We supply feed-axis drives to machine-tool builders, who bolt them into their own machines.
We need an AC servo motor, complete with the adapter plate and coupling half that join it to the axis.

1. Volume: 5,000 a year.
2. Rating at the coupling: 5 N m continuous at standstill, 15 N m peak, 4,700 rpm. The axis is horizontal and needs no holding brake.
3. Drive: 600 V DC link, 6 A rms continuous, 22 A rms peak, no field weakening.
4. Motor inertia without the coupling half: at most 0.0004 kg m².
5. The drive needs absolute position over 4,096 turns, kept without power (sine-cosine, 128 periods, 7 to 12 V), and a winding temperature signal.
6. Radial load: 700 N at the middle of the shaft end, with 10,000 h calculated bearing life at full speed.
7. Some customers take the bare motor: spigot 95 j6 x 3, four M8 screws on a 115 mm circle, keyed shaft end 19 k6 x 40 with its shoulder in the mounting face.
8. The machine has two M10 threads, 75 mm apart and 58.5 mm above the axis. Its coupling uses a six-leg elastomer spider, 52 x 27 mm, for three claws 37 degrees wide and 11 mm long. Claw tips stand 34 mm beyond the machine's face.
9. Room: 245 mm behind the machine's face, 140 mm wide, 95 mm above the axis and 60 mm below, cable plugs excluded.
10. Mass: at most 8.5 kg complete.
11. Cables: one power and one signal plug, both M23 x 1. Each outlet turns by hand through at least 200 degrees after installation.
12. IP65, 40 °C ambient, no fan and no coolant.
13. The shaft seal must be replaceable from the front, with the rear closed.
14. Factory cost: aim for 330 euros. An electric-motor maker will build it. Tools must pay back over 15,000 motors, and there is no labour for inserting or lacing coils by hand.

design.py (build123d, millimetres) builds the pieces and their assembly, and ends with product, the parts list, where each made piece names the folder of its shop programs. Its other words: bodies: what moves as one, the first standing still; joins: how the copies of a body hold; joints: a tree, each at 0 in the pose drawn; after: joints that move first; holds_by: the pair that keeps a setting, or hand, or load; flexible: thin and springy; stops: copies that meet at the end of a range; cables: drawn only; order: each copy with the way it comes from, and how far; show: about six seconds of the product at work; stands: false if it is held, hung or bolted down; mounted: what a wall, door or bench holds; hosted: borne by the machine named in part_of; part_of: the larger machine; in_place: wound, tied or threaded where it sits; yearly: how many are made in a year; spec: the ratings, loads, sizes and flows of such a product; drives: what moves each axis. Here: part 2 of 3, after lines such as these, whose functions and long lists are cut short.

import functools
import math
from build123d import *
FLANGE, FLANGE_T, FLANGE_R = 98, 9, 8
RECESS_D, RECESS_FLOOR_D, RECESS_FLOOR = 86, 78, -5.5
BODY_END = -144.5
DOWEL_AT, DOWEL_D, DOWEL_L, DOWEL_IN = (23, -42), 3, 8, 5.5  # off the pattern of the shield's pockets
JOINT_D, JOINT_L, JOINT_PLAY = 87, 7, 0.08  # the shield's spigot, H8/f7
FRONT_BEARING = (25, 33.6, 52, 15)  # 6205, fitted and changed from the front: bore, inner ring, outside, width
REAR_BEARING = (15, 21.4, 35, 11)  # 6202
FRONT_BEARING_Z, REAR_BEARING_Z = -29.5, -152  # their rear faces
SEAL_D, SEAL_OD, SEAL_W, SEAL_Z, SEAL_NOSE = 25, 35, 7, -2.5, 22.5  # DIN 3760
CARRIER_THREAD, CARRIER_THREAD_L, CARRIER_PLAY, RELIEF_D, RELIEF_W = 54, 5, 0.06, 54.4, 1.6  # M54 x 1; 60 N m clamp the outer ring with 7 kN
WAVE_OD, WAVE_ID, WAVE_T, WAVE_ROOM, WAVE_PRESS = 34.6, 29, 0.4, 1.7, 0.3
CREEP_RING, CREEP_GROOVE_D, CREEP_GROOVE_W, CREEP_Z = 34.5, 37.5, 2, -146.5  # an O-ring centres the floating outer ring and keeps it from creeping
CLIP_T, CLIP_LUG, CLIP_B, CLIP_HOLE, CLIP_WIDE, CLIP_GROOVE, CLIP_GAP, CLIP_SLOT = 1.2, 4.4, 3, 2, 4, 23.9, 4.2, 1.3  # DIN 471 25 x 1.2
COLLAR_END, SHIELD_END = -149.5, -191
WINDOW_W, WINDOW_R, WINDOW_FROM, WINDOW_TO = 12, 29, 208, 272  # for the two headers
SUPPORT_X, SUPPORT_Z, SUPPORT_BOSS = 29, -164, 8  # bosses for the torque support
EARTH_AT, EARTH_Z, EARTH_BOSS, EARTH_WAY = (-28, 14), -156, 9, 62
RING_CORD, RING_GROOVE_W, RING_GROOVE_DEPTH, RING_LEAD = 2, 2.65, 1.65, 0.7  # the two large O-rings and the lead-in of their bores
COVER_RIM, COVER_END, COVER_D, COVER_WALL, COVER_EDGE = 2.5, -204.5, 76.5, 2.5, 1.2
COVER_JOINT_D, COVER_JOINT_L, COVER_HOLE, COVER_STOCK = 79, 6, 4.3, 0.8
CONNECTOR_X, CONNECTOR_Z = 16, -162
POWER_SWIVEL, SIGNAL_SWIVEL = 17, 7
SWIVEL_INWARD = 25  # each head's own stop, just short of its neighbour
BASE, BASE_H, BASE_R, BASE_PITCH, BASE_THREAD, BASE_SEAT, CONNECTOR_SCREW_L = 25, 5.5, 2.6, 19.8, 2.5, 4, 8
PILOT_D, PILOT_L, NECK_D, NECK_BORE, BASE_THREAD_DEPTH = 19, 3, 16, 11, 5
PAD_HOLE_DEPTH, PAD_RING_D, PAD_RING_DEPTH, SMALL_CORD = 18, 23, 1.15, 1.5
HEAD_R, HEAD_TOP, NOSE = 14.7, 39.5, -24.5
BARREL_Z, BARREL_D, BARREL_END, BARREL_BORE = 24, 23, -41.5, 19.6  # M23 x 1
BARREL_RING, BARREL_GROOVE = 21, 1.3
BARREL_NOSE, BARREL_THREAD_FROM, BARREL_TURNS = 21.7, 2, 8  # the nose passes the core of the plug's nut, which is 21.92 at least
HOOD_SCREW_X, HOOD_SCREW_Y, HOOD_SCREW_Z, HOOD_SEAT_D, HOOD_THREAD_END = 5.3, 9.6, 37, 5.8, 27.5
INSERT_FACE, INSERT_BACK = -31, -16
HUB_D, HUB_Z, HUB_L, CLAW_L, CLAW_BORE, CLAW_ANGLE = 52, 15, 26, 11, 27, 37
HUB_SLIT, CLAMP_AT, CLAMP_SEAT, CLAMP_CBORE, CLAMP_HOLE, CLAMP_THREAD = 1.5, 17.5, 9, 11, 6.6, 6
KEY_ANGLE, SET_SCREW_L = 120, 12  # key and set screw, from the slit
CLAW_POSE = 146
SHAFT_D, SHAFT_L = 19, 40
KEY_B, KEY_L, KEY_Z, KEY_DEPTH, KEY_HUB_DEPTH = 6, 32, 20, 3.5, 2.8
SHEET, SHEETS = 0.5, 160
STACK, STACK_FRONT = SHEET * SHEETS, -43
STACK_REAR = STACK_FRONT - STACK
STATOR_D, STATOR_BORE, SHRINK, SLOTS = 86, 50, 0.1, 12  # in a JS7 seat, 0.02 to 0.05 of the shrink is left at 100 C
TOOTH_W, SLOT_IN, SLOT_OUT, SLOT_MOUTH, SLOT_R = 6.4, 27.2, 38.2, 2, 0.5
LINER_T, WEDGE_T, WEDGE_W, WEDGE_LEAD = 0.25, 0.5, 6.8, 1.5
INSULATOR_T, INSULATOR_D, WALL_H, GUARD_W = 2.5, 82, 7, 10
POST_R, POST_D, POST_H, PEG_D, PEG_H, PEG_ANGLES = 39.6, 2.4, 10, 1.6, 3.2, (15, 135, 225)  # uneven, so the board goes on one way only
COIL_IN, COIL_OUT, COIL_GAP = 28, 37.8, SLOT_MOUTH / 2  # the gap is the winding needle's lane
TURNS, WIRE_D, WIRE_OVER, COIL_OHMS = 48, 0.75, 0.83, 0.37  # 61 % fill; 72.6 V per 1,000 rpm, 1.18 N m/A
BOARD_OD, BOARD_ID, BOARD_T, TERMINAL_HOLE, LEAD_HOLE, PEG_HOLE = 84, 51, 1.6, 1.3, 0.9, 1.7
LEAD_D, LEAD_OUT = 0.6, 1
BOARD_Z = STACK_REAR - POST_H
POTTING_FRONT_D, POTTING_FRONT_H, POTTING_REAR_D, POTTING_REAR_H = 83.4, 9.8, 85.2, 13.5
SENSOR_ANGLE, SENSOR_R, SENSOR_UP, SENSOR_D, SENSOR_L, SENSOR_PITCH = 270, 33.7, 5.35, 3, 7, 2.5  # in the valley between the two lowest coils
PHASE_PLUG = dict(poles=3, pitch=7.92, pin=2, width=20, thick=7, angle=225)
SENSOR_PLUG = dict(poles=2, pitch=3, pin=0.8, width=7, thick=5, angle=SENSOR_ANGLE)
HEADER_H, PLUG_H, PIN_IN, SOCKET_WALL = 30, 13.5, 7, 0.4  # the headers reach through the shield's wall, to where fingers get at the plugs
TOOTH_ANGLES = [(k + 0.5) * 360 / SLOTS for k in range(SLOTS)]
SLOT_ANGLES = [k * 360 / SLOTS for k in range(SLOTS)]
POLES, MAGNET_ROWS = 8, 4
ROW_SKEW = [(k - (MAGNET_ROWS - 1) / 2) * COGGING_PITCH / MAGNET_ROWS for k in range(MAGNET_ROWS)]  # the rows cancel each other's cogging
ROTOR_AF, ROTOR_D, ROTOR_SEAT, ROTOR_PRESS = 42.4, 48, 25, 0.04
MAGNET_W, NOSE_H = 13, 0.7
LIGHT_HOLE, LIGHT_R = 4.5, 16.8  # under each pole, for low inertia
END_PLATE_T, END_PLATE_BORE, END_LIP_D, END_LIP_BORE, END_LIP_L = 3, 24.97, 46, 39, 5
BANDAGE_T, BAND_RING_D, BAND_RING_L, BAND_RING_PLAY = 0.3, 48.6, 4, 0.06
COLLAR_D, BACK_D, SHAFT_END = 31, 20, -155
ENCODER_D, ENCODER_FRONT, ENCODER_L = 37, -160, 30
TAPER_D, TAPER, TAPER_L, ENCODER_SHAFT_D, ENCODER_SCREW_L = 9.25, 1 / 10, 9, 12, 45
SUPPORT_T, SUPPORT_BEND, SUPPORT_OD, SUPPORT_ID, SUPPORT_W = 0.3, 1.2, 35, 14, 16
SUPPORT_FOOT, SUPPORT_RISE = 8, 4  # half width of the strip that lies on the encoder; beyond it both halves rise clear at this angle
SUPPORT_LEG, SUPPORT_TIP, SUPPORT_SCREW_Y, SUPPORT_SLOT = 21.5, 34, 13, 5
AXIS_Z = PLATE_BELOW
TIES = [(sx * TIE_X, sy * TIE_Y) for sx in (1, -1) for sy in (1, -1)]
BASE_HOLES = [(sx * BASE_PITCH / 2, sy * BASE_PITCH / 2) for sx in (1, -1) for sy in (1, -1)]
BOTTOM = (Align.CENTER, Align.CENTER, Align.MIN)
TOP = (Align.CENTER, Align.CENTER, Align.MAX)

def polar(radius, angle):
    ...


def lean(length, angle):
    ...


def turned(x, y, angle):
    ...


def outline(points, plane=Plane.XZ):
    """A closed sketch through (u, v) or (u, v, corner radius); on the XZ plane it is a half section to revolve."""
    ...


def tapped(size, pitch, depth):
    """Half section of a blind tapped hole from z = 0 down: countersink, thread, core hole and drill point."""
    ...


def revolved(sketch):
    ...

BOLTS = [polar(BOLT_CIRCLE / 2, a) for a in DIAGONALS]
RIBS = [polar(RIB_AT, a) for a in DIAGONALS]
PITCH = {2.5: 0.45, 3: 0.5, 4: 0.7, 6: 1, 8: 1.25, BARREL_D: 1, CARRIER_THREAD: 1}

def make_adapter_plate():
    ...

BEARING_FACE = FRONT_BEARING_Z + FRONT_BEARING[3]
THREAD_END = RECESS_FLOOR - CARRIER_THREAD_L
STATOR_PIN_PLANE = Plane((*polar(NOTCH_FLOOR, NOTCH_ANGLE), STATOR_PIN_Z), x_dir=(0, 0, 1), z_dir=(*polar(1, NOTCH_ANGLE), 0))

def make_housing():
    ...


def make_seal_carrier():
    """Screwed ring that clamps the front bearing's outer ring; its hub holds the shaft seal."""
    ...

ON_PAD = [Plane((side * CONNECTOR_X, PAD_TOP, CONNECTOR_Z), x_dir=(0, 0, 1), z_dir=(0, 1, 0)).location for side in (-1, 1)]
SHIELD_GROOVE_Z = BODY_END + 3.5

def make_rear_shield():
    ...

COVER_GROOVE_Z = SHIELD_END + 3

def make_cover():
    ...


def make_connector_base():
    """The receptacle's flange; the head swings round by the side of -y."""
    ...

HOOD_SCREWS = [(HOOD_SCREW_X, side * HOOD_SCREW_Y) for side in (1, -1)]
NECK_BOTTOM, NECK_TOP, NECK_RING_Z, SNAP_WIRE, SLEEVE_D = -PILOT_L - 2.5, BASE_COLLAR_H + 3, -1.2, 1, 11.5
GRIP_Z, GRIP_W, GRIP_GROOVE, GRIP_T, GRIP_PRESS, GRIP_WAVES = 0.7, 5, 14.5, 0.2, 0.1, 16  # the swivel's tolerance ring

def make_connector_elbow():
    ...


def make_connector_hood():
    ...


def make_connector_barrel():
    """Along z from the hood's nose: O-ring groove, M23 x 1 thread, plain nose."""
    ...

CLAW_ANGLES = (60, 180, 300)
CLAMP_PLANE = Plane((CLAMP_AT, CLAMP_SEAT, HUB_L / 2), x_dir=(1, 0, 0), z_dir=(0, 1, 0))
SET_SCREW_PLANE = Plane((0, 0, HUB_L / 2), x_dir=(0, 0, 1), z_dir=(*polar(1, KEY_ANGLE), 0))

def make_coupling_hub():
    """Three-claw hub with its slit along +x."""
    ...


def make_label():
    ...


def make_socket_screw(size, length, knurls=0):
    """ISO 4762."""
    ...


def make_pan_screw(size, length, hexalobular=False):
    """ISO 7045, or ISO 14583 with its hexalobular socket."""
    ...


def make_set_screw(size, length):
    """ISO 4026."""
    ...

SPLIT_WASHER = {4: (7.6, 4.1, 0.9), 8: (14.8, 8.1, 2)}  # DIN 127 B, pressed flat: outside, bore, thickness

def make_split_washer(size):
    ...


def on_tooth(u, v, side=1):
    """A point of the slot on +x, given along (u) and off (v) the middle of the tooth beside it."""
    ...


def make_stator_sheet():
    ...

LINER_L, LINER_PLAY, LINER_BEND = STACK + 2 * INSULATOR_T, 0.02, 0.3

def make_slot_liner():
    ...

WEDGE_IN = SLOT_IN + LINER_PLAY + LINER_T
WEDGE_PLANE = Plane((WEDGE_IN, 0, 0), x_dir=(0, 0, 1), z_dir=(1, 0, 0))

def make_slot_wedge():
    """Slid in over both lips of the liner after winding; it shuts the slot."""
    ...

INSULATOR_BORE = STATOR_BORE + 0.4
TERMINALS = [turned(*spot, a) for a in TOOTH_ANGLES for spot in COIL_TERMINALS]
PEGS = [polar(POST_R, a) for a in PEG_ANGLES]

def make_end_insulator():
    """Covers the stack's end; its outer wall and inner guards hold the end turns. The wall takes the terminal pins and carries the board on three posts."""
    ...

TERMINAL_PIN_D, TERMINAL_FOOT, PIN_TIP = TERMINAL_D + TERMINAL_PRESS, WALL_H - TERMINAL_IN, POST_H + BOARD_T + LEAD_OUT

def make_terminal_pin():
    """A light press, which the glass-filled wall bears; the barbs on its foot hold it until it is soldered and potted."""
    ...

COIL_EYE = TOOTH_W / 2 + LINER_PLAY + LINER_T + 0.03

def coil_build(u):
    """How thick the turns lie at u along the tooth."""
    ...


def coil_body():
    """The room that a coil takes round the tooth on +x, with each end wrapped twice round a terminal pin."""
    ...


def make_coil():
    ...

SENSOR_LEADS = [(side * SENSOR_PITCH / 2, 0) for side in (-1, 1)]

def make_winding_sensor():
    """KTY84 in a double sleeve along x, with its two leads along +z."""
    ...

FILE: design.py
def mirrored(point):
    """The board faces the rear, so its x runs the other way."""
    return -point[0], point[1]


def plug_pins(plug):
    return [turned(WINDOW_R, (k - (plug["poles"] - 1) / 2) * plug["pitch"], plug["angle"]) for k in range(plug["poles"])]


SENSOR_PADS = [turned(SENSOR_R + x, y, SENSOR_ANGLE) for x, y in SENSOR_LEADS]
PIN_PLAY = 0.25


def make_ring_board():
    with BuildPart() as board:
        with BuildSketch():
            Circle(BOARD_OD / 2)
            Circle(BOARD_ID / 2, mode=Mode.SUBTRACT)
            with Locations(*TERMINALS):
                Circle(TERMINAL_HOLE / 2, mode=Mode.SUBTRACT)
            with Locations(*[mirrored(p) for p in SENSOR_PADS]):
                Circle(LEAD_HOLE / 2, mode=Mode.SUBTRACT)
            for plug in (PHASE_PLUG, SENSOR_PLUG):
                with Locations(*[mirrored(p) for p in plug_pins(plug)]):
                    Circle((plug["pin"] + PIN_PLAY) / 2, mode=Mode.SUBTRACT)
            with Locations(*PEGS):
                Circle(PEG_HOLE / 2, mode=Mode.SUBTRACT)
        extrude(amount=BOARD_T)
    return board.part


def potting_cap(diameter, height, coil):
    """Resin round the end turns at one end, with z = 0 on the stack, as for the insulator."""
    r, bore = diameter / 2, INSULATOR_BORE / 2
    with BuildPart() as cap:
        revolve(outline([(bore, INSULATOR_T), (r, INSULATOR_T), (r, height - 0.3), (r - 0.3, height), (bore + 0.3, height), (bore, height - 0.3)]), Axis.Z)
        add(make_end_insulator(), mode=Mode.SUBTRACT)
        with PolarLocations(0, SLOTS, TOOTH_ANGLES[0]):
            add(Pos(0, 0, -STACK / 2) * coil, mode=Mode.SUBTRACT)
    return cap.part


def make_potting():
    """Cast under vacuum on a mandrel: it fills the slots, and buries end turns, sensor, terminal pins and board. Drawn as for the rear insulator."""
    back, tip = WEDGE_IN + WEDGE_T, on_tooth(COIL_IN, COIL_EYE + 0.6)
    half = [(back, tip[1]), tip, *(on_tooth(u, COIL_EYE + coil_build(u)) for u in (COIL_IN, COIL_OUT))]
    lane = outline([(x, -y) for x, y in half] + [(COIL_OUT / polar(1, 180 / SLOTS)[0], 0)] + half[::-1], Plane.XY)
    front = potting_cap(POTTING_FRONT_D, POTTING_FRONT_H, coil_body())
    rear = potting_cap(POTTING_REAR_D, POTTING_REAR_H, Rotation(180, 0, 0) * coil_body())
    sensor = make_winding_sensor()
    with BuildPart() as potting:
        with BuildSketch(Plane.XY.offset(INSULATOR_T)):
            with PolarLocations(0, SLOTS):
                add(lane)
            with PolarLocations(INSULATOR_BORE / 2 + 0.05, SLOTS):
                Rectangle(WEDGE_IN - INSULATOR_BORE / 2 - 0.05, SLOT_MOUTH - 2 * LINER_PLAY, align=(Align.MIN, Align.CENTER))
        extrude(amount=-LINER_L)
        add(Pos(0, 0, -STACK) * Rotation(0, 180, 0) * front)
        add(rear)
        with Locations(*[(x, y, TERMINAL_FOOT) for x, y in TERMINALS]):
            Cylinder(TERMINAL_PIN_D / 2 + 0.02, PIN_TIP - TERMINAL_FOOT, align=BOTTOM, mode=Mode.SUBTRACT)
        with BuildSketch(Plane.XY.offset(POST_H)):
            Circle(BOARD_OD / 2)
            Circle(BOARD_ID / 2, mode=Mode.SUBTRACT)
        extrude(amount=BOARD_T, mode=Mode.SUBTRACT)
        with Locations(Location((*mirrored(polar(SENSOR_R, SENSOR_ANGLE)), SENSOR_UP), 180 - SENSOR_ANGLE)):
            add(sensor, mode=Mode.SUBTRACT)
        for plug in (PHASE_PLUG, SENSOR_PLUG):
            with Locations(Location((*mirrored(polar(WINDOW_R, plug["angle"])), POST_H + BOARD_T), 180 - plug["angle"])):
                Box(plug["thick"], plug["width"], HEADER_H, align=BOTTOM, mode=Mode.SUBTRACT)
            with Locations(*[(*mirrored(p), POST_H) for p in plug_pins(plug)]):
                Cylinder(plug["pin"] / 2, LEAD_OUT, align=TOP, mode=Mode.SUBTRACT)
    return potting.part


def make_header(plug):
    """Raised pin header with a locking wall on its inner side, which keys the plug."""
    with BuildPart() as header:
        Box(plug["thick"], plug["width"], HEADER_H, align=BOTTOM)
        with Locations((0.5 - plug["thick"] / 2, 0, HEADER_H)):
            Box(1, plug["width"] / 2, PIN_IN, align=BOTTOM)
        with GridLocations(0, plug["pitch"], 1, plug["poles"]):
            Cylinder(plug["pin"] / 2, HEADER_H, align=BOTTOM, mode=Mode.SUBTRACT)
    return header.part


def make_header_pin(plug):
    with BuildPart() as pin:
        with Locations((0, 0, HEADER_H + PIN_IN)):
            Cylinder(plug["pin"] / 2, PIN_IN + HEADER_H + BOARD_T + LEAD_OUT, align=TOP)
        chamfer(pin.edges().filter_by(GeomType.CIRCLE), 0.2)
    return pin.part


def make_plug(plug):
    with BuildPart() as body:
        Box(plug["thick"], plug["width"], PLUG_H, align=BOTTOM)
        fillet(body.edges().filter_by(Axis.Z), 0.6)
        with Locations((-plug["thick"] / 2, 0)):
            Box(2.1, plug["width"] / 2 + 0.1, PIN_IN + 0.2, align=BOTTOM, mode=Mode.SUBTRACT)
        with GridLocations(0, plug["pitch"], 1, plug["poles"]):
            Cylinder(plug["pin"] / 2 + SOCKET_WALL, PLUG_H, align=BOTTOM, mode=Mode.SUBTRACT)
    return body.part


def make_crimp_socket(plug):
    with BuildPart() as socket:
        Cylinder(plug["pin"] / 2 + SOCKET_WALL, PLUG_H, align=BOTTOM)
        Cylinder(plug["pin"] / 2, PIN_IN + 0.5, align=BOTTOM, mode=Mode.SUBTRACT)
    return socket.part


# ================================================================ rotor

BEARING_PRESS = 0.01  # k5
CLIP_Z = BEARING_FACE + CLIP_SLOT / 2
COLLAR_REAR, SEAT_END, REAR_SHOULDER = STACK_FRONT + END_PLATE_T, STACK_REAR - END_PLATE_T - 2, REAR_BEARING_Z + REAR_BEARING[3]
TAPER_FLOOR, TAPER_THREAD, END_THREAD, END_THREAD_DEPTH = SHAFT_END + TAPER_L + 1, 11, 6, 16
SEAL_TRACK, FRONT_SEAT = SEAL_D / 2 - 0.02, (FRONT_BEARING[0] + BEARING_PRESS) / 2
CORE_SEAT, REAR_SEAT = (ROTOR_SEAT + ROTOR_PRESS) / 2, (REAR_BEARING[0] + BEARING_PRESS) / 2
SHAFT_FRONT = [(SHAFT_D / 2 - 1, SHAFT_L), (SHAFT_D / 2, SHAFT_L - 1), (SHAFT_D / 2, 0), (SEAL_NOSE / 2, 0), (SEAL_TRACK, SEAL_Z),
               (SEAL_TRACK, CLIP_Z), (FRONT_SEAT, CLIP_Z), (FRONT_SEAT, FRONT_BEARING_Z), (COLLAR_D / 2, FRONT_BEARING_Z)]
SHAFT_REAR = [(REAR_SEAT - 0.5, SHAFT_END), (REAR_SEAT, SHAFT_END + 1), (REAR_SEAT, REAR_SHOULDER), (BACK_D / 2, REAR_SHOULDER),
              (BACK_D / 2, SEAT_END), (CORE_SEAT - 0.5, SEAT_END), (CORE_SEAT, SEAT_END + 2), (CORE_SEAT, COLLAR_REAR), (COLLAR_D / 2, COLLAR_REAR)]


def taper_radius(z):
    return (TAPER_D - (z - SHAFT_END) * TAPER) / 2


KEY_PLANE = Plane((0, SHAFT_D / 2 - KEY_DEPTH, KEY_Z), x_dir=(0, 0, 1), z_dir=(0, 1, 0))


def make_shaft():
    with BuildPart() as shaft:
        revolve(outline([(0, SHAFT_L), *SHAFT_FRONT, *SHAFT_REAR[::-1], (taper_radius(SHAFT_END), SHAFT_END),
                         (taper_radius(TAPER_FLOOR), TAPER_FLOOR), (0, TAPER_FLOOR)]), Axis.Z)
        with Locations((0, 0, CLIP_Z)):
            groove_ring = Cylinder(COLLAR_D / 2, CLIP_SLOT, mode=Mode.PRIVATE) - Cylinder(CLIP_GROOVE / 2, CLIP_SLOT, mode=Mode.PRIVATE)
        add(groove_ring, mode=Mode.SUBTRACT)
        with Locations((0, 0, SHAFT_L)):  # DIN 332 DS M6
            add(revolved(tapped(END_THREAD, PITCH[6], END_THREAD_DEPTH)), mode=Mode.SUBTRACT)
        with Locations(Location((0, 0, TAPER_FLOOR), (180, 0, 0))):
            add(revolved(tapped(4, PITCH[4], TAPER_THREAD)), mode=Mode.SUBTRACT)
        with BuildSketch(KEY_PLANE):
            SlotOverall(KEY_L, KEY_B)
        extrude(amount=KEY_B, mode=Mode.SUBTRACT)
    return shaft.part


def make_key():
    with BuildPart() as key:
        with BuildSketch():
            SlotOverall(KEY_L, KEY_B)
        extrude(amount=KEY_B)
        chamfer(key.edges().group_by(Axis.Z)[0] + key.edges().group_by(Axis.Z)[-1], 0.3)
    return key.part


POLE_ANGLES = [k * 360 / POLES for k in range(POLES)]
# an octagon with a nose at each corner, which spaces the magnets
ROTOR_OUTLINE = [(*turned(ROTOR_AF / 2 + up, side * (MAGNET_W / 2 + 0.05), a), 0.25) for a in POLE_ANGLES
                 for up, side in ((NOSE_H, -1), (0, -1), (0, 1), (NOSE_H, 1))]


def make_rotor_sheet():
    with BuildPart() as sheet:
        extrude(outline(ROTOR_OUTLINE, Plane.XY), amount=SHEET, dir=(0, 0, 1))
        Cylinder(ROTOR_SEAT / 2, SHEET, align=BOTTOM, mode=Mode.SUBTRACT)
        with PolarLocations(LIGHT_R, POLES):
            Cylinder(LIGHT_HOLE / 2, SHEET, align=BOTTOM, mode=Mode.SUBTRACT)
    return sheet.part


MAGNET_PITCH = STACK / MAGNET_ROWS
MAGNET_SEATS = [(row, angle + skew) for angle in POLE_ANGLES for row, skew in enumerate(ROW_SKEW)]  # north and south outward, pole by pole


def make_magnet():
    with BuildPart() as magnet:
        with BuildSketch() as loaf:
            Circle(ROTOR_D / 2)
            with Locations((ROTOR_AF / 2, 0)):
                Rectangle(ROTOR_D, MAGNET_W, align=(Align.MIN, Align.CENTER), mode=Mode.INTERSECT)
            fillet(loaf.vertices().group_by(Axis.X)[0], 0.3)
        extrude(amount=MAGNET_PITCH / 2 - 0.1, both=True)
    return magnet.part


END_PLATE_OUTSIDE = [(END_LIP_D / 2 - 0.3, END_PLATE_T + END_LIP_L), (END_LIP_D / 2, END_PLATE_T + END_LIP_L - 0.3), (END_LIP_D / 2, END_PLATE_T),
                     (ROTOR_D / 2, END_PLATE_T / 2), (ROTOR_D / 2, 0)]
END_PLATE_INSIDE = [(END_LIP_BORE / 2, END_PLATE_T + END_LIP_L), (END_LIP_BORE / 2, END_PLATE_T), (END_PLATE_BORE / 2 + 0.4, END_PLATE_T),
                    (END_PLATE_BORE / 2, END_PLATE_T - 0.4), (END_PLATE_BORE / 2, 0)]


def make_end_plate():
    """Shuts the magnet row; its lip carries the bandage's edge outside and the balancing putty inside."""
    with BuildPart() as plate:
        revolve(outline(END_PLATE_OUTSIDE + END_PLATE_INSIDE[::-1]), Axis.Z)
    return plate.part


def make_bandage():
    half = [(r, STACK / 2 + z) for r, z in ((END_LIP_D / 2, END_PLATE_T + END_LIP_L - 0.5), *END_PLATE_OUTSIDE[2:4])]
    inside = half + [(r, -z) for r, z in half[::-1]]
    with BuildPart() as bandage:
        revolve(outline(inside + [(r + BANDAGE_T, z) for r, z in inside[::-1]]), Axis.Z)
    return bandage.part


BAND_RING_BORE = END_LIP_D + 2 * BANDAGE_T + BAND_RING_PLAY


def make_bandage_ring():
    with BuildPart() as ring:
        revolve(outline([(BAND_RING_BORE / 2, 0), (BAND_RING_D / 2, 0), (BAND_RING_D / 2, BAND_RING_L), (BAND_RING_BORE / 2 + 0.3, BAND_RING_L),
                         (BAND_RING_BORE / 2, BAND_RING_L - 0.5)]), Axis.Z)
    return ring.part


def make_inner_ring(bore, ring_d, outside, width):
    with BuildPart() as ring:
        revolve(outline([(bore / 2, 0.5), (bore / 2 + 0.5, 0), (ring_d / 2, 0), (ring_d / 2, width), (bore / 2 + 0.5, width), (bore / 2, width - 0.5)]), Axis.Z)
        with Locations((0, 0, width / 2)):
            Torus((bore + outside) / 4, 0.15 * (outside - bore) + 0.03, mode=Mode.SUBTRACT)
    return ring.part


def make_outer_ring(bore, ring_d, outside, width):
    r, race, lip = outside / 2, (bore + outside - ring_d) / 2, ring_d / 2 + 0.05
    side = [(r, 0.5), (r - 0.5, 0), (race, 0), (race, 0.5), (lip, 0.5), (lip, 1.3), (race, 1.3)]
    with BuildPart() as ring:
        revolve(outline(side + [(x, width - z) for x, z in side[::-1]]), Axis.Z)
        with Locations((0, 0, width / 2)):
            Torus((bore + outside) / 4, 0.15 * (outside - bore))
    return ring.part


def make_shaft_seal():
    """Air side on z = 0: case, sprung lip, garter spring and dust lip, as they sit when fitted."""
    r, h, w = SEAL_D / 2, (SEAL_OD - SEAL_D) / 2, SEAL_W
    case = [(0.93, 0), (1, 0.1), (1, 0.9), (0.93, 1), (0.76, 1), (0.72, 0.95), (0.72, 0.28)]
    lip = [(0.3, 0.28), (0.25, 0.42), (0.3, 0.56), (0.3, 0.76), (0.36, 0.8), (0.36, 0.88), (0.3, 0.95), (0.23, 0.95), (0, 0.72), (0.205, 0.28), (0.22, 0)]
    with BuildPart() as seal:
        revolve(outline([(r + a * h, b * w) for a, b in case] + [(r + a * w, b * w) for a, b in lip]), Axis.Z)
        revolve(outline([(r + a * w, b * w) for a, b in ((0.25, 0.02), (0.25, 0.2), (0, 0.1), (0, 0.04))]), Axis.Z)
        with Locations((0, 0, 0.66 * w)):
            Torus(r + 0.34 * w, 0.07 * w)
    return seal.part


def make_shaft_circlip():
    inner, across = CLIP_GROOVE / 2, CLIP_GAP / 2 + CLIP_WIDE / 2
    with BuildPart() as ring:
        with BuildSketch() as flat:
            with Locations((0, 0.2 * CLIP_B)):
                Circle(inner + 0.8 * CLIP_B)
            with Locations((-across, -0.6 * inner), (across, -0.6 * inner)):
                Rectangle(CLIP_WIDE, inner + CLIP_LUG, align=(Align.CENTER, Align.MAX))
            Circle(inner + CLIP_LUG, mode=Mode.INTERSECT)
            Circle(inner, mode=Mode.SUBTRACT)
            Rectangle(CLIP_GAP, inner + 2 * CLIP_LUG, align=(Align.CENTER, Align.MAX), mode=Mode.SUBTRACT)
            fillet(flat.vertices(), 0.15 * CLIP_B)
            down = math.sqrt((inner + CLIP_LUG - CLIP_HOLE) ** 2 - across**2)
            with Locations((-across, -down), (across, -down)):
                Circle(CLIP_HOLE / 2, mode=Mode.SUBTRACT)
        extrude(amount=CLIP_T)
    return ring.part


def wave_edge(radius):
    wave = (WAVE_ROOM + WAVE_PRESS - WAVE_T) / 2
    return Edge.make_spline([(*polar(radius, a), wave + polar(wave, 3 * a)[0]) for a in range(0, 360, 10)], periodic=True)


def make_wave_washer():
    with BuildPart() as washer:
        extrude(Face.make_surface_from_curves(wave_edge(WAVE_ID / 2), wave_edge(WAVE_OD / 2)), amount=WAVE_T, dir=(0, 0, 1))
    return washer.part


def make_o_ring(bore, cord):
    with BuildPart() as ring:
        Torus((bore + cord) / 2, cord / 2)
    return ring.part


def make_snap_ring():
    with BuildPart() as ring:
        with BuildSketch(Plane.XZ):
            with Locations((NECK_D / 2, 0)):
                Rectangle(SNAP_WIRE, SNAP_WIRE)
        revolve(axis=Axis.Z, revolution_arc=330)
    return ring.part


def make_tolerance_ring():
    """Corrugated split band in the neck's groove; its waves press on the base's bore and hold the head as it is set."""
    root, rise, wrap = GRIP_GROOVE / 2, (NECK_D - GRIP_GROOVE) / 2 + GRIP_PRESS - GRIP_T, 345
    steps = 4 * GRIP_WAVES
    wave = lambda r: [polar(r + rise * (0, 0.5, 1, 0.5)[k % 4], wrap * k / steps) for k in range(steps + 1)]
    with BuildPart() as ring:
        with BuildSketch():
            with BuildLine():
                inside, outside = Spline(wave(root)), Spline(wave(root + GRIP_T))
                Line(inside @ 0, outside @ 0)
                Line(inside @ 1, outside @ 1)
            make_face()
        extrude(amount=GRIP_W, dir=(0, 0, 1))
    return ring.part


def make_lead_sleeve():
    """Lines a swivel neck and gathers the leads in it."""
    with BuildPart() as sleeve:
        with BuildSketch(Plane.XY.offset(NECK_BOTTOM)):
            Circle(SLEEVE_D / 2)
            Circle(NECK_BORE / 2 - 1, mode=Mode.SUBTRACT)
        extrude(amount=NECK_TOP - NECK_BOTTOM)
    return sleeve.part

def make_dowel():
    with BuildPart() as dowel:
        Cylinder(DOWEL_D / 2, DOWEL_L, align=BOTTOM)
        chamfer(dowel.edges().filter_by(GeomType.CIRCLE), 0.3)
    return dowel.part


# ================================================================ encoder and contacts

ENCODER_REAR = ENCODER_FRONT - ENCODER_L
ENCODER_SCREW_Z = TAPER_FLOOR + TAPER_THREAD - 2 - ENCODER_SCREW_L
SOCKET_Y, SOCKET_Z, SOCKET_L, SOCKET_H = -22, -181, 12, 7
SIGNAL_PLUG_L = 8


def make_encoder_body():
    r = ENCODER_D / 2
    with BuildPart() as body:
        revolve(outline([(ENCODER_SHAFT_D / 2 + 0.05, ENCODER_FRONT), (r, ENCODER_FRONT, 0.5), (r, ENCODER_FRONT - 12), (r - 0.5, ENCODER_FRONT - 12),
                         (r - 0.5, ENCODER_REAR, 1.5), (ENCODER_SHAFT_D / 2 + 0.05, ENCODER_REAR)]), Axis.Z)
        with Locations((0, SOCKET_Y + 0.5, SOCKET_Z)):  # socket, open toward +x, with a key on one long side, off the middle
            Box(8, SOCKET_H + 1, SOCKET_L + 2)
        with Locations((-1, SOCKET_Y, SOCKET_Z)):
            Box(5, SOCKET_H - 2, SOCKET_L, align=(Align.MIN, Align.CENTER, Align.CENTER), mode=Mode.SUBTRACT)
        with Locations((-1, SOCKET_Y - SOCKET_H / 2 + 1, SOCKET_Z - 3)):
            Box(5, 1.6, 1, align=(Align.MIN, Align.CENTER, Align.CENTER))
        with Locations(*[(0, side * SUPPORT_SCREW_Y, ENCODER_FRONT) for side in (1, -1)]):
            Cylinder(2.5 / 2, 6, align=TOP, mode=Mode.SUBTRACT)
    return body.part


def make_encoder_plug():
    with BuildPart() as plug:
        Box(SIGNAL_PLUG_L, SOCKET_H - 2, SOCKET_L, align=(Align.MIN, Align.CENTER, Align.CENTER))
        with Locations((0, 1 - SOCKET_H / 2, -3)):
            Box(SIGNAL_PLUG_L, 1.8, 1.2, align=(Align.MIN, Align.CENTER, Align.CENTER), mode=Mode.SUBTRACT)
    return plug.part


def make_encoder_shaft():
    tip, neck, r = SHAFT_END + TAPER_L, SHAFT_END - 2, ENCODER_SHAFT_D / 2
    with BuildPart() as shaft:
        revolve(outline([(2.2, tip), (taper_radius(tip), tip), (taper_radius(neck), neck), (r, neck), (r, ENCODER_REAR + 1), (3.8, ENCODER_REAR + 1),
                         (3.8, ENCODER_SCREW_Z), (2.2, ENCODER_SCREW_Z)]), Axis.Z)
    return shaft.part


SUPPORT_DROP = ENCODER_FRONT - SUPPORT_Z + SUPPORT_T
SUPPORT_CREST = lean(SUPPORT_LEG - SUPPORT_FOOT, SUPPORT_RISE)
SUPPORT_HOLE, SUPPORT_SLOT_W, SUPPORT_CORNER = 2.9, 3.4, 3


def support_plan(tip):
    """Corners of the middle plate and of two wings that end at x = tip."""
    quarter = [(tip, SUPPORT_W / 2, SUPPORT_CORNER), (SUPPORT_OD / 2, SUPPORT_W / 2, 2), (SUPPORT_W / 2, SUPPORT_OD / 2, 10)]
    half = quarter + [(-x, y, r) for x, y, r in quarter[::-1]]
    return half + [(-x, -y, r) for x, y, r in half]


def make_torque_support():
    """Stiff about the axis, soft along it. Only the middle strip lies on the encoder, at z = 0, so it gives both ways;
    the wings step back to the shield's bosses."""
    t, low, inner, outer = SUPPORT_T, -SUPPORT_DROP, SUPPORT_BEND, SUPPORT_BEND + SUPPORT_T
    crease = SUPPORT_FOOT - lean(t, SUPPORT_RISE / 2)
    upper = [(crease, t, inner), (SUPPORT_LEG + t, t + lean(SUPPORT_LEG + t - crease, SUPPORT_RISE), outer), (SUPPORT_LEG + t, low + t, inner), (SUPPORT_TIP, low + t)]
    lower = [(SUPPORT_TIP, low), (SUPPORT_LEG, low, outer), (SUPPORT_LEG, SUPPORT_CREST, inner), (SUPPORT_FOOT, 0, outer)]
    side = upper + lower
    with BuildPart() as support:
        extrude(outline(side + [(-x, *rest) for x, *rest in side[::-1]]), amount=SUPPORT_OD / 2 + 1, both=True)
        extrude(outline(support_plan(SUPPORT_TIP), Plane.XY), amount=2 * SUPPORT_DROP, both=True, mode=Mode.INTERSECT)
        with BuildSketch():
            Circle(SUPPORT_ID / 2)
            with Locations((0, SUPPORT_SCREW_Y), (0, -SUPPORT_SCREW_Y)):
                Circle(SUPPORT_HOLE / 2)
            with Locations((SUPPORT_X, 0), (-SUPPORT_X, 0)):
                SlotCenterToCenter(SUPPORT_SLOT, SUPPORT_SLOT_W, rotation=90)
        extrude(amount=2 * SUPPORT_DROP, both=True, mode=Mode.SUBTRACT)
    return support.part


LUG_T, LUG_BARREL, LUG_L = 0.75, 3.3, 12


def make_earth_lug():
    with BuildPart() as lug:
        with BuildSketch():
            Circle(4)
            Rectangle(7, 0.85 * LUG_BARREL, align=(Align.MIN, Align.CENTER))
            Circle(4.3 / 2, mode=Mode.SUBTRACT)
        extrude(amount=LUG_T)
        with BuildSketch(Plane.YZ.offset(6.2)):
            with Locations((0, LUG_BARREL / 2)):
                Circle(LUG_BARREL / 2)
                Circle(LUG_BARREL / 2 - LUG_T, mode=Mode.SUBTRACT)
        extrude(amount=LUG_L - 6.2)
    return lug.part


# contacts as (across, up) from the barrel's axis
POWER_PINS = {"W": (5, 2), "V": (0, 5.2), "U": (-5, 2), "PE": (0, 0)}
AUX_PINS = [(-4.6, -3.4), (-1.6, -5.4), (1.6, -5.4), (4.6, -3.4)]  # sensor pair; the brake pair stays unwired
SIGNAL_PINS = [polar(5.5, 22.5 + 45 * k) for k in range(8)] + [(1.8, 0), (-1.8, 0)]
POWER_PIN_D, SMALL_PIN_D, PIN_OUT = 2, 1, 7


EARTH_SPRING_ANGLE, EARTH_SPRING_Z, EARTH_SPRING_W, EARTH_SPRING_T = -15, 12, 3, 0.4


def make_earth_spring():
    """Bonds the earth contact to the barrel, and so to the whole shell; a straight blade."""
    with BuildPart() as blade:
        with Locations(Location((0, 0, EARTH_SPRING_Z), (0, 0, EARTH_SPRING_ANGLE))):
            Box(BARREL_BORE, EARTH_SPRING_T, EARTH_SPRING_W, align=(Align.MIN, Align.CENTER, Align.CENTER))
        Cylinder(BARREL_BORE / 2, INSERT_BACK - INSERT_FACE, align=BOTTOM, mode=Mode.INTERSECT)
        Cylinder(POWER_PIN_D / 2 + 0.4, INSERT_BACK - INSERT_FACE, align=BOTTOM, mode=Mode.SUBTRACT)
    return blade.part


def make_insert(large, small, earthed=False):
    """Along z from its back; holds the crimp contacts."""
    blade = make_earth_spring() if earthed else None
    with BuildPart() as insert:
        Cylinder(BARREL_BORE / 2, INSERT_BACK - INSERT_FACE, align=BOTTOM)
        for spots, d in ((large, POWER_PIN_D), (small, SMALL_PIN_D)):
            for spot in spots:
                with Locations(spot):
                    Cylinder(d / 2 + 0.4, INSERT_BACK - INSERT_FACE, align=BOTTOM, mode=Mode.SUBTRACT)
        if blade:
            add(blade, mode=Mode.SUBTRACT)
    return insert.part


def make_contact(d):
    length = INSERT_BACK - INSERT_FACE
    with BuildPart() as contact:
        revolve(outline([(0, 0), (d / 2 + 0.4, 0), (d / 2 + 0.4, length), (d / 2, length), (d / 2, length + PIN_OUT, 0.4 * d), (0, length + PIN_OUT)]), Axis.Z)
    return contact.part


# ================================================================ places

MOTOR = Plane((0, 0, AXIS_Z), x_dir=(0, 1, 0), z_dir=(1, 0, 0)).location


def ahead(z, x=0, y=0, turn=0):
    """On the motor, the piece's z toward the shaft end."""
    return MOTOR * Location((x, y, z), (0, 0, turn))


def behind(z, x=0, y=0, turn=0):
    """On the motor, the piece's z toward the cover and its x turned by turn."""
    return ahead(z, x, y, turn) * Rotation(180, 0, 0)


def in_barrel(x):
    """In a connector head: z along the barrel from x, y up."""
    return Plane((x, 0, BARREL_Z), x_dir=(0, -1, 0), z_dir=(-1, 0, 0)).location


BASES = [MOTOR * place for place in ON_PAD]
FLANGES = [BASES[0], BASES[1] * Rotation(0, 0, 180)]  # each with its stop toward the other
HEADS = [base * Rotation(0, 0, turn) for base, turn in zip(BASES, (POWER_SWIVEL, SIGNAL_SWIVEL))]
POWER_FACE, SIGNAL_FACE = (head * in_barrel(INSERT_BACK) for head in HEADS)
HUB_PLACE = ahead(HUB_Z, turn=CLAW_POSE - CLAW_ANGLES[1])
SHAFT_PLACE = ahead(0, turn=CLAW_POSE - CLAW_ANGLES[1] + KEY_ANGLE - 90)
STACK_MID = STACK_FRONT - STACK / 2
BOARD_TOP = BOARD_Z - BOARD_T
PHASE_PLACE, SENSOR_PLACE = (behind(BOARD_TOP, *polar(WINDOW_R, plug["angle"]), plug["angle"]) for plug in (PHASE_PLUG, SENSOR_PLUG))
EARTH_PLACE = behind(EARTH_Z, *EARTH_AT, EARTH_WAY)

if __name__ == "__main__":
    stator_sheet, rotor_sheet, liner, insulator, coil, magnet = (
        make_stator_sheet(), make_rotor_sheet(), make_slot_liner(), make_end_insulator(), make_coil(), make_magnet())
    wedge, terminal_pin, dowel, end_plate, bandage_ring = make_slot_wedge(), make_terminal_pin(), make_dowel(), make_end_plate(), make_bandage_ring()
    base, elbow, hood, barrel = make_connector_base(), make_connector_elbow(), make_connector_hood(), make_connector_barrel()
    base_ring, neck_ring, snap_ring = make_o_ring(PILOT_D, SMALL_CORD), make_o_ring(13.5, SMALL_CORD), make_snap_ring()
    phase_pin, phase_socket, sensor_pin, sensor_socket = (make(plug) for plug in (PHASE_PLUG, SENSOR_PLUG) for make in (make_header_pin, make_crimp_socket))
    lead_sleeve, tolerance_ring, barrel_ring = make_lead_sleeve(), make_tolerance_ring(), make_o_ring(BARREL_RING, SMALL_CORD)
    power_contact, small_contact = make_contact(POWER_PIN_D), make_contact(SMALL_PIN_D)
    flange_screw, flange_washer, lock_washer = make_socket_screw(8, 25, knurls=36), make_split_washer(8), make_split_washer(4)
    shield_screw, cover_screw = make_pan_screw(4, 16), make_pan_screw(4, 12)
    connector_screw = make_pan_screw(BASE_THREAD, CONNECTOR_SCREW_L, hexalobular=True)
    encoder_screw, support_screw = make_pan_screw(2.5, 5), make_pan_screw(3, 6)
    assembly = Compound(children=[
        MOTOR * make_housing(),  # Housing-1
        MOTOR * make_rear_shield(),  # Rear shield-1
        MOTOR * make_cover(),  # Cover-1
        MOTOR * make_adapter_plate(),  # Adapter plate-1
        MOTOR * make_label(),  # Rating label-1
        *[behind(-FLANGE_T, x, y) * flange_washer for x, y in BOLTS],  # Flange washer
        *[behind(-FLANGE_T - SPLIT_WASHER[8][2], x, y) * flange_screw for x, y in BOLTS],  # Flange screw
        *[behind(COLLAR_END, x, y) * shield_screw for x, y in TIES],  # Shield screw
        *[behind(SHIELD_END - COVER_RIM, x, y) * lock_washer for x, y in RIBS],  # Lock washer
        *[behind(SHIELD_END - COVER_RIM - SPLIT_WASHER[4][2], x, y) * cover_screw for x, y in RIBS],  # Cover screw
        behind(BODY_END + DOWEL_IN, *DOWEL_AT) * dowel,  # Dowel-1
        MOTOR * STATOR_PIN_PLANE.location * dowel,  # Dowel-2
        ahead(SHIELD_GROOVE_Z) * make_o_ring(JOINT_D - 2 * RING_GROOVE_DEPTH, RING_CORD),  # Shield O-ring-1
        ahead(COVER_GROOVE_Z) * make_o_ring(COVER_JOINT_D - 2 * RING_GROOVE_DEPTH, RING_CORD),  # Cover O-ring-1
        *[ahead(STACK_FRONT - (k + 1) * SHEET) * stator_sheet for k in range(SHEETS)],  # Stator sheet
        *[ahead(STACK_REAR - INSULATOR_T, turn=a) * liner for a in SLOT_ANGLES],  # Slot liner
        ahead(STACK_FRONT) * insulator,  # End insulator-1
        behind(STACK_REAR, turn=180) * insulator,  # End insulator-2
        *[behind(STACK_REAR - TERMINAL_FOOT, x, y) * terminal_pin for x, y in TERMINALS],  # Terminal pin
        *[ahead(STACK_MID, turn=a) * coil for a in TOOTH_ANGLES],  # Coil
        *[ahead(STACK_MID, turn=a) * WEDGE_PLANE.location * wedge for a in SLOT_ANGLES],  # Slot wedge
        behind(STACK_REAR, turn=180) * make_potting(),  # Potting-1
        behind(STACK_REAR - SENSOR_UP, *polar(SENSOR_R, SENSOR_ANGLE), SENSOR_ANGLE) * make_winding_sensor(),  # Winding sensor-1
        behind(BOARD_Z, turn=180) * make_ring_board(),  # Ring board-1
        PHASE_PLACE * make_header(PHASE_PLUG),  # Phase header-1
        *[behind(BOARD_TOP, x, y) * phase_pin for x, y in plug_pins(PHASE_PLUG)],  # Phase pin
        PHASE_PLACE * Pos(0, 0, HEADER_H) * make_plug(PHASE_PLUG),  # Phase plug-1
        *[behind(BOARD_TOP - HEADER_H, x, y) * phase_socket for x, y in plug_pins(PHASE_PLUG)],  # Phase socket
        SENSOR_PLACE * make_header(SENSOR_PLUG),  # Sensor header-1
        *[behind(BOARD_TOP, x, y) * sensor_pin for x, y in plug_pins(SENSOR_PLUG)],  # Sensor pin
        SENSOR_PLACE * Pos(0, 0, HEADER_H) * make_plug(SENSOR_PLUG),  # Sensor plug-1
        *[behind(BOARD_TOP - HEADER_H, x, y) * sensor_socket for x, y in plug_pins(SENSOR_PLUG)],  # Sensor socket
        SHAFT_PLACE * make_shaft(),  # Shaft-1
        SHAFT_PLACE * KEY_PLANE.location * make_key(),  # Key-1
        *[ahead(STACK_FRONT - (k + 1) * SHEET, turn=ROW_SKEW[k * MAGNET_ROWS // SHEETS]) * rotor_sheet for k in range(SHEETS)],  # Rotor sheet
        *[ahead(STACK_FRONT - (k + 0.5) * MAGNET_PITCH, turn=a) * magnet for k, a in MAGNET_SEATS],  # Magnet
        ahead(STACK_FRONT) * end_plate,  # End plate-1
        behind(STACK_REAR) * end_plate,  # End plate-2
        ahead(STACK_MID) * make_bandage(),  # Bandage-1
        behind(STACK_FRONT + END_PLATE_T + END_LIP_L - 0.5) * bandage_ring,  # Bandage ring-1
        ahead(STACK_REAR - END_PLATE_T - END_LIP_L + 0.5) * bandage_ring,  # Bandage ring-2
        ahead(FRONT_BEARING_Z) * make_inner_ring(*FRONT_BEARING),  # Front bearing inner ring-1
        ahead(FRONT_BEARING_Z) * make_outer_ring(*FRONT_BEARING),  # Front bearing outer ring-1
        ahead(REAR_BEARING_Z) * make_inner_ring(*REAR_BEARING),  # Rear bearing inner ring-1
        ahead(REAR_BEARING_Z) * make_outer_ring(*REAR_BEARING),  # Rear bearing outer ring-1
        ahead(CREEP_Z) * make_o_ring(CREEP_RING, SMALL_CORD),  # Bearing O-ring-1
        ahead(BEARING_FACE) * make_shaft_circlip(),  # Shaft circlip-1
        MOTOR * make_seal_carrier(),  # Seal carrier-1
        behind(SEAL_Z) * make_shaft_seal(),  # Shaft seal-1
        ahead(REAR_BEARING_Z - WAVE_ROOM) * make_wave_washer(),  # Wave washer-1
        MOTOR * make_encoder_body(),  # Encoder body-1
        MOTOR * make_encoder_shaft(),  # Encoder shaft-1
        behind(ENCODER_SCREW_Z) * make_socket_screw(4, ENCODER_SCREW_L),  # Taper screw-1
        ahead(SOCKET_Z, -1, SOCKET_Y) * make_encoder_plug(),  # Encoder plug-1
        ahead(ENCODER_FRONT) * make_torque_support(),  # Torque support-1
        *[ahead(ENCODER_FRONT + SUPPORT_T, 0, side * SUPPORT_SCREW_Y) * encoder_screw for side in (1, -1)],  # Encoder screw
        *[behind(SUPPORT_Z - SUPPORT_T, side * SUPPORT_X) * support_screw for side in (1, -1)],  # Support screw
        EARTH_PLACE * make_earth_lug(),  # Earth lug-1
        EARTH_PLACE * Pos(0, 0, LUG_T) * lock_washer,  # Lock washer-5
        EARTH_PLACE * Pos(0, 0, LUG_T + SPLIT_WASHER[4][2]) * make_pan_screw(4, 8),  # Earth screw-1
        *[place * base for place in FLANGES],  # Connector base
        *[place * Pos(0, 0, SMALL_CORD / 2 - PAD_RING_DEPTH) * base_ring for place in BASES],  # Base O-ring
        *[place * Pos(x, y, BASE_SEAT) * connector_screw for place in BASES for x, y in BASE_HOLES],  # Base screw
        *[place * elbow for place in HEADS],  # Connector elbow
        *[place * hood for place in HEADS],  # Connector hood
        *[place * in_barrel(NOSE) * barrel for place in HEADS],  # Connector barrel
        *[place * in_barrel(NOSE - BARREL_GROOVE / 2) * barrel_ring for place in HEADS],  # Barrel O-ring
        *[place * Pos(x, y, HOOD_SCREW_Z) * connector_screw for place in HEADS for x, y in HOOD_SCREWS],  # Hood screw
        *[place * Pos(0, 0, NECK_RING_Z) * neck_ring for place in HEADS],  # Neck O-ring
        *[place * Pos(0, 0, -PILOT_L - SNAP_WIRE / 2) * snap_ring for place in HEADS],  # Snap ring
        *[place * Pos(0, 0, GRIP_Z) * tolerance_ring for place in HEADS],  # Tolerance ring
        *[place * lead_sleeve for place in HEADS],  # Lead sleeve
        POWER_FACE * make_insert(POWER_PINS.values(), AUX_PINS, earthed=True),  # Power insert-1
        POWER_FACE * make_earth_spring(),  # Earth spring-1
        SIGNAL_FACE * make_insert([], SIGNAL_PINS),  # Signal insert-1
        *[POWER_FACE * Pos(*spot) * power_contact for spot in POWER_PINS.values()],  # Power contact
        *[POWER_FACE * Pos(*spot) * small_contact for spot in AUX_PINS],  # Signal contact
        *[SIGNAL_FACE * Pos(*spot) * small_contact for spot in SIGNAL_PINS],  # Signal contact
        HUB_PLACE * make_coupling_hub(),  # Coupling hub-1
        HUB_PLACE * CLAMP_PLANE.location * make_socket_screw(CLAMP_THREAD, 20),  # Clamp screw-1
        HUB_PLACE * SET_SCREW_PLANE.location * Pos(0, 0, SHAFT_D / 2 - KEY_DEPTH + KEY_B + SET_SCREW_L) * make_set_screw(CLAMP_THREAD, SET_SCREW_L),  # Set screw-1
    ])


# ================================================================ product

def copies(name, last, first=1):
    return [f"{name}-{k}" for k in range(first, last + 1)]


def point(body, place, at, way):
    """A cable's point and direction, given in a piece's place."""
    here = (place * Pos(*at)).position
    heading = ((place * Pos(*at) * Pos(*way)).position - here).normalized()
    return [body, [round(v, 2) for v in here], [round(v, 3) for v in heading]]


def to_contact(side, in_neck, spot):
    """Up the swivel neck, with room to twist, and round to a contact."""
    body, face = (("power head", POWER_FACE), ("signal head", SIGNAL_FACE))[side]
    return [point("frame", BASES[side], (*in_neck, NECK_BOTTOM), (0, 0, 1)), point(body, BASES[side], (*in_neck, NECK_TOP), (0, 0, 1)),
            point(body, face, (*spot, 0), (0, 0, 1))]


def wire(d, colour, through):
    return {"d": d, "finish": f"{colour} plastic", "through": through}


def in_room(radius, angle, z, rise=0):
    """Round the encoder, from underneath by the near side to the top; rise is its slope toward the shaft end."""
    return point("frame", MOTOR, (*polar(radius, angle), z), (*polar(1, angle - 90), rise))


def service_loop(pin, radius, behind_plug, in_neck, spot):
    """From a plug to the power connector; long enough to hold the plug outside the open shield."""
    z = PLUG_TOP - behind_plug
    return [point("frame", MOTOR, (*pin, PLUG_TOP), (0, 0, -1)), in_room(radius, 180, z), in_room(radius, 138, z + 9, 1.2), *to_contact(0, in_neck, spot)]


PLUG_TOP = BOARD_TOP - HEADER_H - PLUG_H
POWER_WIRE_D = 2  # 1.5 mm2, over its insulation
W_PIN, V_PIN, U_PIN = plug_pins(PHASE_PLUG)
POWER_WIRES = [
    wire(POWER_WIRE_D, "brown", service_loop(U_PIN, 28, 15.5, (-2, 2), POWER_PINS["U"])),
    wire(POWER_WIRE_D, "black", service_loop(V_PIN, 28, 12, (0.5, -1.5), POWER_PINS["V"])),
    wire(POWER_WIRE_D, "grey", service_loop(W_PIN, 28, 8.5, (3, -1), POWER_PINS["W"])),
    # the earth lead's loop lets its lug be held outside too
    wire(POWER_WIRE_D, "green", [point("frame", EARTH_PLACE, (LUG_L - 0.5, 0, LUG_BARREL / 2), (1, 0, 0)), point("frame", MOTOR, (-3, 27, -154), (1, 0, 0)),
                                 point("frame", MOTOR, (6, 26, -165), (0, 0, -1)), point("frame", MOTOR, (-4, 23, -175), (-1, 0.1, 0)),
                                 *to_contact(0, (1.5, 2.5), POWER_PINS["PE"])]),
    *[wire(1, "white", service_loop(pin, 31, behind_plug, in_neck, spot))
      for pin, behind_plug, in_neck, spot in zip(plug_pins(SENSOR_PLUG), (16.5, 18), ((-1.8, -3.4), (-3.2, -2)), AUX_PINS[1:3])],
]
SIGNAL_COLOURS = ("red", "blue", "white", "brown", "pink", "black", "grey", "green")
SIGNAL_WIRES = []
for k, colour in enumerate(SIGNAL_COLOURS):
    out, along = 1.3 * (k // 4 - 0.5), 1.3 * (k % 4 - 1.5)
    SIGNAL_WIRES.append(wire(0.9, colour, [
        point("frame", MOTOR, (SIGNAL_PLUG_L - 1, SOCKET_Y - out, SOCKET_Z + 2 * along), (1, 0, 0)),
        point("frame", MOTOR, (29 + out, 0, SOCKET_Z + 3 + along), (0, 1, 0.2)),
        point("frame", MOTOR, (21 + out, 23, CONNECTOR_Z - 6 + along), (-0.45, 1, 0.5)),
        *to_contact(1, polar(3.6, math.degrees(math.atan2(2 * out, along))), SIGNAL_PINS[k])]))

STATOR_SHEETS, ROTOR_SHEETS, COILS, LINERS = copies("Stator sheet", SHEETS), copies("Rotor sheet", SHEETS), copies("Coil", SLOTS), copies("Slot liner", SLOTS)
MAGNETS, WEDGES, TERMINAL_PINS = copies("Magnet", POLES * MAGNET_ROWS), copies("Slot wedge", SLOTS), copies("Terminal pin", 2 * SLOTS)
PHASE_PINS, PHASE_SOCKETS, SENSOR_PINS, SENSOR_SOCKETS = (
    copies(f"{name} {part}", plug["poles"]) for name, plug in (("Phase", PHASE_PLUG), ("Sensor", SENSOR_PLUG)) for part in ("pin", "socket"))
ELBOWS = [[f"{part}-{n}" for part in ("Connector elbow", "Neck O-ring", "Snap ring", "Tolerance ring")] for n in (1, 2)]
HOODS = [[f"{part}-{n}" for part in ("Connector hood", "Connector barrel", "Barrel O-ring")] + inside for n, inside in (
    (1, ["Power insert-1", "Earth spring-1", *copies("Power contact", 4), *copies("Signal contact", 4)]), (2, ["Signal insert-1", *copies("Signal contact", 14, 5)]))]
POWER_RANGE = [-SWIVEL_INWARD - POWER_SWIVEL, 180 + SWIVEL_INWARD - POWER_SWIVEL]
SIGNAL_RANGE = [-180 - SWIVEL_INWARD - SIGNAL_SWIVEL, SWIVEL_INWARD - SIGNAL_SWIVEL]
LOCKED = [(copies("Shield screw", 4) + ["Seal carrier-1"], "Housing-1"), (copies("Base screw", 8) + copies("Support screw", 2), "Rear shield-1"),
          (copies("Encoder screw", 2), "Encoder body-1"), (["Taper screw-1"], "Shaft-1"), (["Clamp screw-1", "Set screw-1"], "Coupling hub-1")]
FRONT, REAR, UP, DOWN = [1, 0, 0], [-1, 0, 0], [0, 0, 1], [0, 0, -1]


def put(names, way, travel):
    return {"put": names if isinstance(names, list) else [names], "from": way, "travel": travel}


def way_of(place):
    return point("", place, (0, 0, 0), (0, 0, 1))[2]


def stacked(sheets):
    return [{"put": sheets[:1]}] + [put(sheet, REAR, 10) for sheet in sheets[1:]]


def screw(name, finish="zinc steel"):
    return {"bought": name, "finish": finish}


def spring(name, grams, finish="bright steel"):
    return {"bought": name, "material": "spring steel", "finish": finish, "grams": grams, "flexible": True}


def hexalobular_screw(name):
    return {"bought": name, "material": "steel", "finish": BLACK, "grams": 0.5, "threads": [cut_thread(BASE_THREAD, [0, 0, 0], [0, 0, -CONNECTOR_SCREW_L], male=True)]}


def cut_thread(d, start, end, male=False):
    return {"male": male, "d": d, "pitch": PITCH[d], "from": start, "to": end}


BLACK = "#2b2c31 paint"
# the receptacle is bought complete and comes in two halves, for wiring; it is nickel plated, and black on the outside only
ANGLED = "M23 rotatable angled receptacle 630 V 20 A, IP65, 25 square flange"
ANGLED_FOOT, ANGLED_HOOD = ANGLED + ": flange and elbow with swivel, seal and stop", ANGLED + ": hood with barrel, insert and crimp contacts"
ENCODER = "optical multiturn absolute encoder 37 mm, 128 sin/cos periods, 4096 turns, 7 to 12 V 60 mA"
BEARING_VARIANT = "radial play C3, sealed, greased for life"  # the tight seats and the warm shaft would take up normal play
PHASE_LINK, SENSOR_LINK = "keyed board connector 3 poles, pitch 7.92, 600 V 20 A", "keyed board connector 2 poles, pitch 3, 250 V 5 A"

product = {
    "name": "Synchronous servo motor with adapter plate and coupling hub",
    "yearly": 5000,
    "pieces": {
        # the housing is in temper T6; the castings are painted with their machined faces masked
        "Housing": {"folder": "housing", "material": "aluminium A356", "finish": BLACK,
                    "threads": [cut_thread(CARRIER_THREAD, [0, 0, RECESS_FLOOR], [0, 0, THREAD_END])]},
        "Seal carrier": {"folder": "seal_carrier", "material": "aluminium 6061-T6", "finish": "aluminium",
                         "threads": [cut_thread(CARRIER_THREAD, [0, 0, RECESS_FLOOR], [0, 0, THREAD_END], male=True)]},
        "Rear shield": {"folder": "rear_shield", "material": "aluminium A380", "finish": BLACK},
        "Cover": {"folder": "cover", "material": "aluminium A380", "finish": BLACK},
        "Adapter plate": {"folder": "adapter_plate", "material": "mild steel S235", "finish": "oiled steel"},
        "Coupling hub": {"folder": "coupling_hub", "material": "steel C45", "finish": "blackened steel"},
        "Shaft": {"folder": "shaft", "material": "steel C45", "finish": "bright steel"},
        "Stator sheet": {"folder": "stator_sheet", "material": "electrical steel M400-50A", "finish": "steel"},
        "Rotor sheet": {"folder": "rotor_sheet", "material": "electrical steel M400-50A", "finish": "steel"},
        # liner and wedge are a springy film, which is pinched to go in and opens in the slot; it is an aramid and polyester laminate of class 155
        "Slot liner": {"folder": "slot_liner", "material": "PET", "finish": "white plastic", "flexible": True},
        "Slot wedge": {"folder": "slot_wedge", "material": "PET", "finish": "white plastic", "flexible": True},
        "End insulator": {"folder": "end_insulator", "material": "PPS-GF40", "finish": "beige plastic"},
        "Ring board": {"folder": "ring_board", "material": "FR4", "finish": "green plastic"},
        "End plate": {"folder": "end_plate", "material": "aluminium 6061-T6", "finish": "aluminium"},
        "Bandage ring": {"folder": "bandage_ring", "material": "stainless steel 304", "finish": "stainless steel"},
        "Torque support": {"folder": "torque_support", "material": "stainless spring steel 301", "finish": "stainless steel"},
        "Coil": {"bought": f"enamelled copper wire {WIRE_D}, grade 2, class 200, {TURNS} turns, {COIL_OHMS} ohm", "material": "copper", "finish": "copper", "grams": 38},
        "Terminal pin": {"bought": "tinned bronze terminal pin 1 x 8.6 with barbed foot, for coil formers", "material": "phosphor bronze", "finish": "tin", "grams": 0.06},
        "Potting": {"bought": "filled epoxy potting resin, class 155, 1 W/m K, 20 kV/mm", "material": "epoxy resin", "finish": "black plastic", "grams": 130},
        "Magnet": {"bought": "NdFeB loaf magnet N38UH 13 x 2.8 x 19.8, nickel plated", "material": "NdFeB", "finish": "nickel", "grams": 4.9},
        "Bandage": {"bought": "glass-fibre banding tape in epoxy, 0.3 thick", "material": "glass-fibre epoxy", "finish": "#c9d0b0 plastic", "grams": 8},

        "Winding sensor": {"bought": "temperature sensor KTY84-130 in a double polyimide sleeve, reinforced insulation 4 kV", "material": "polyimide", "finish": "yellow plastic", "grams": 0.3},
        "Phase header": {"bought": PHASE_LINK + ", raised header", "material": "PA6-GF30 V0", "finish": "white plastic", "grams": 5.5},
        "Phase pin": {"bought": PHASE_LINK + ", raised header", "material": "brass", "finish": "tin", "grams": 1.1},
        "Phase plug": {"bought": PHASE_LINK + ", plug", "material": "PA6 V0", "finish": "white plastic", "grams": 1.9},
        "Phase socket": {"bought": PHASE_LINK + ", plug", "material": "phosphor bronze", "finish": "tin", "grams": 0.4},
        "Sensor header": {"bought": SENSOR_LINK + ", raised header", "material": "PA6-GF30 V0", "finish": "black plastic", "grams": 1.4},
        "Sensor pin": {"bought": SENSOR_LINK + ", raised header", "material": "brass", "finish": "tin", "grams": 0.17},
        "Sensor plug": {"bought": SENSOR_LINK + ", plug", "material": "PA6 V0", "finish": "black plastic", "grams": 0.5},
        "Sensor socket": {"bought": SENSOR_LINK + ", plug", "material": "phosphor bronze", "finish": "tin", "grams": 0.15},
        "Lead sleeve": {"bought": "silicone cable sleeve 9 x 11.5, 16 long", "material": "silicone", "finish": "red rubber", "grams": 0.8},
        "Front bearing inner ring": {"bought": "BEARING 6205", "variant": BEARING_VARIANT},
        "Front bearing outer ring": {"bought": "BEARING 6205", "variant": BEARING_VARIANT},
        "Rear bearing inner ring": {"bought": "BEARING 6202", "variant": BEARING_VARIANT},
        "Rear bearing outer ring": {"bought": "BEARING 6202", "variant": BEARING_VARIANT},
        "Shaft seal": {"bought": "rotary shaft seal 25 x 35 x 7, type AS, fkm", "material": "rubber FKM", "finish": "brown rubber", "grams": 8},
        "Shaft circlip": spring("shaft circlip DIN 471 25 x 1.2, groove 23.9 x 1.3", 1.9, "blackened spring steel"),
        "Wave washer": spring("wave spring washer for bearing 6202, 34.6 x 29 x 0.4, free height 2.7, 60 N at 1.7", 0.9),
        "Key": {"bought": "parallel key DIN6885 A 6 x 6 x 32, steel C45", "material": "steel C45", "finish": "bright steel", "grams": 8.7},
        "Shield O-ring": {"bought": "ORING 83x2", "material": "rubber FKM"},
        "Cover O-ring": {"bought": "ORING 75x2", "material": "rubber FKM"},
        "Base O-ring": {"bought": "ORING 19x1.5", "material": "rubber FKM"},
        "Bearing O-ring": {"bought": "ORING 34.5x1.5", "material": "rubber FKM"},
        "Encoder body": {"bought": ENCODER, "material": "aluminium", "finish": "aluminium", "grams": 55,
                         "threads": [cut_thread(2.5, [0, side * SUPPORT_SCREW_Y, ENCODER_FRONT], [0, side * SUPPORT_SCREW_Y, ENCODER_FRONT - 6]) for side in (1, -1)]},
        "Encoder shaft": {"bought": ENCODER, "material": "stainless steel", "finish": "stainless steel", "grams": 22},
        "Encoder plug": {"bought": "keyed encoder plug 8 poles, 100 V 1 A", "material": "PA6 V0", "finish": "white plastic", "grams": 0.6},
        "Earth lug": {"bought": "bare crimp ring terminal M4, 0.5-1.5 mm2", "material": "copper, tinned", "finish": "tin", "grams": 0.6},
        "Connector base": {"bought": ANGLED_FOOT, "material": "zinc", "finish": BLACK, "grams": 15},
        "Connector elbow": {"bought": ANGLED_FOOT, "material": "zinc", "finish": BLACK, "grams": 35,
                            "threads": [cut_thread(BASE_THREAD, [x, y, HOOD_SCREW_Z - 3.5], [x, y, HOOD_THREAD_END]) for x, y in HOOD_SCREWS]},
        "Neck O-ring": {"bought": ANGLED_FOOT, "material": "rubber FKM", "finish": "black rubber", "grams": 0.15},
        "Snap ring": spring(ANGLED_FOOT, 0.4),
        "Tolerance ring": spring(ANGLED_FOOT, 0.4),
        "Connector hood": {"bought": ANGLED_HOOD, "material": "zinc", "finish": BLACK, "grams": 55},
        # the barrel's thread goes into the nut of the machine's cable plug
        "Connector barrel": {"bought": ANGLED_HOOD, "material": "brass", "finish": "nickel", "grams": 12, "hosted": True,
                             "threads": [cut_thread(BARREL_D, [0, 0, BARREL_THREAD_FROM], [0, 0, BARREL_THREAD_FROM + BARREL_TURNS * PITCH[BARREL_D]], male=True)]},
        "Barrel O-ring": {"bought": ANGLED_HOOD, "material": "rubber FKM", "finish": "black rubber", "grams": 0.2},
        "Power insert": {"bought": ANGLED_HOOD, "material": "PA6-GF30 V0", "finish": "black plastic", "grams": 5},
        "Signal insert": {"bought": ANGLED_HOOD, "material": "PA6-GF30 V0", "finish": "black plastic", "grams": 5},
        "Earth spring": {"bought": ANGLED_HOOD, "material": "phosphor bronze", "finish": "nickel", "grams": 0.1},
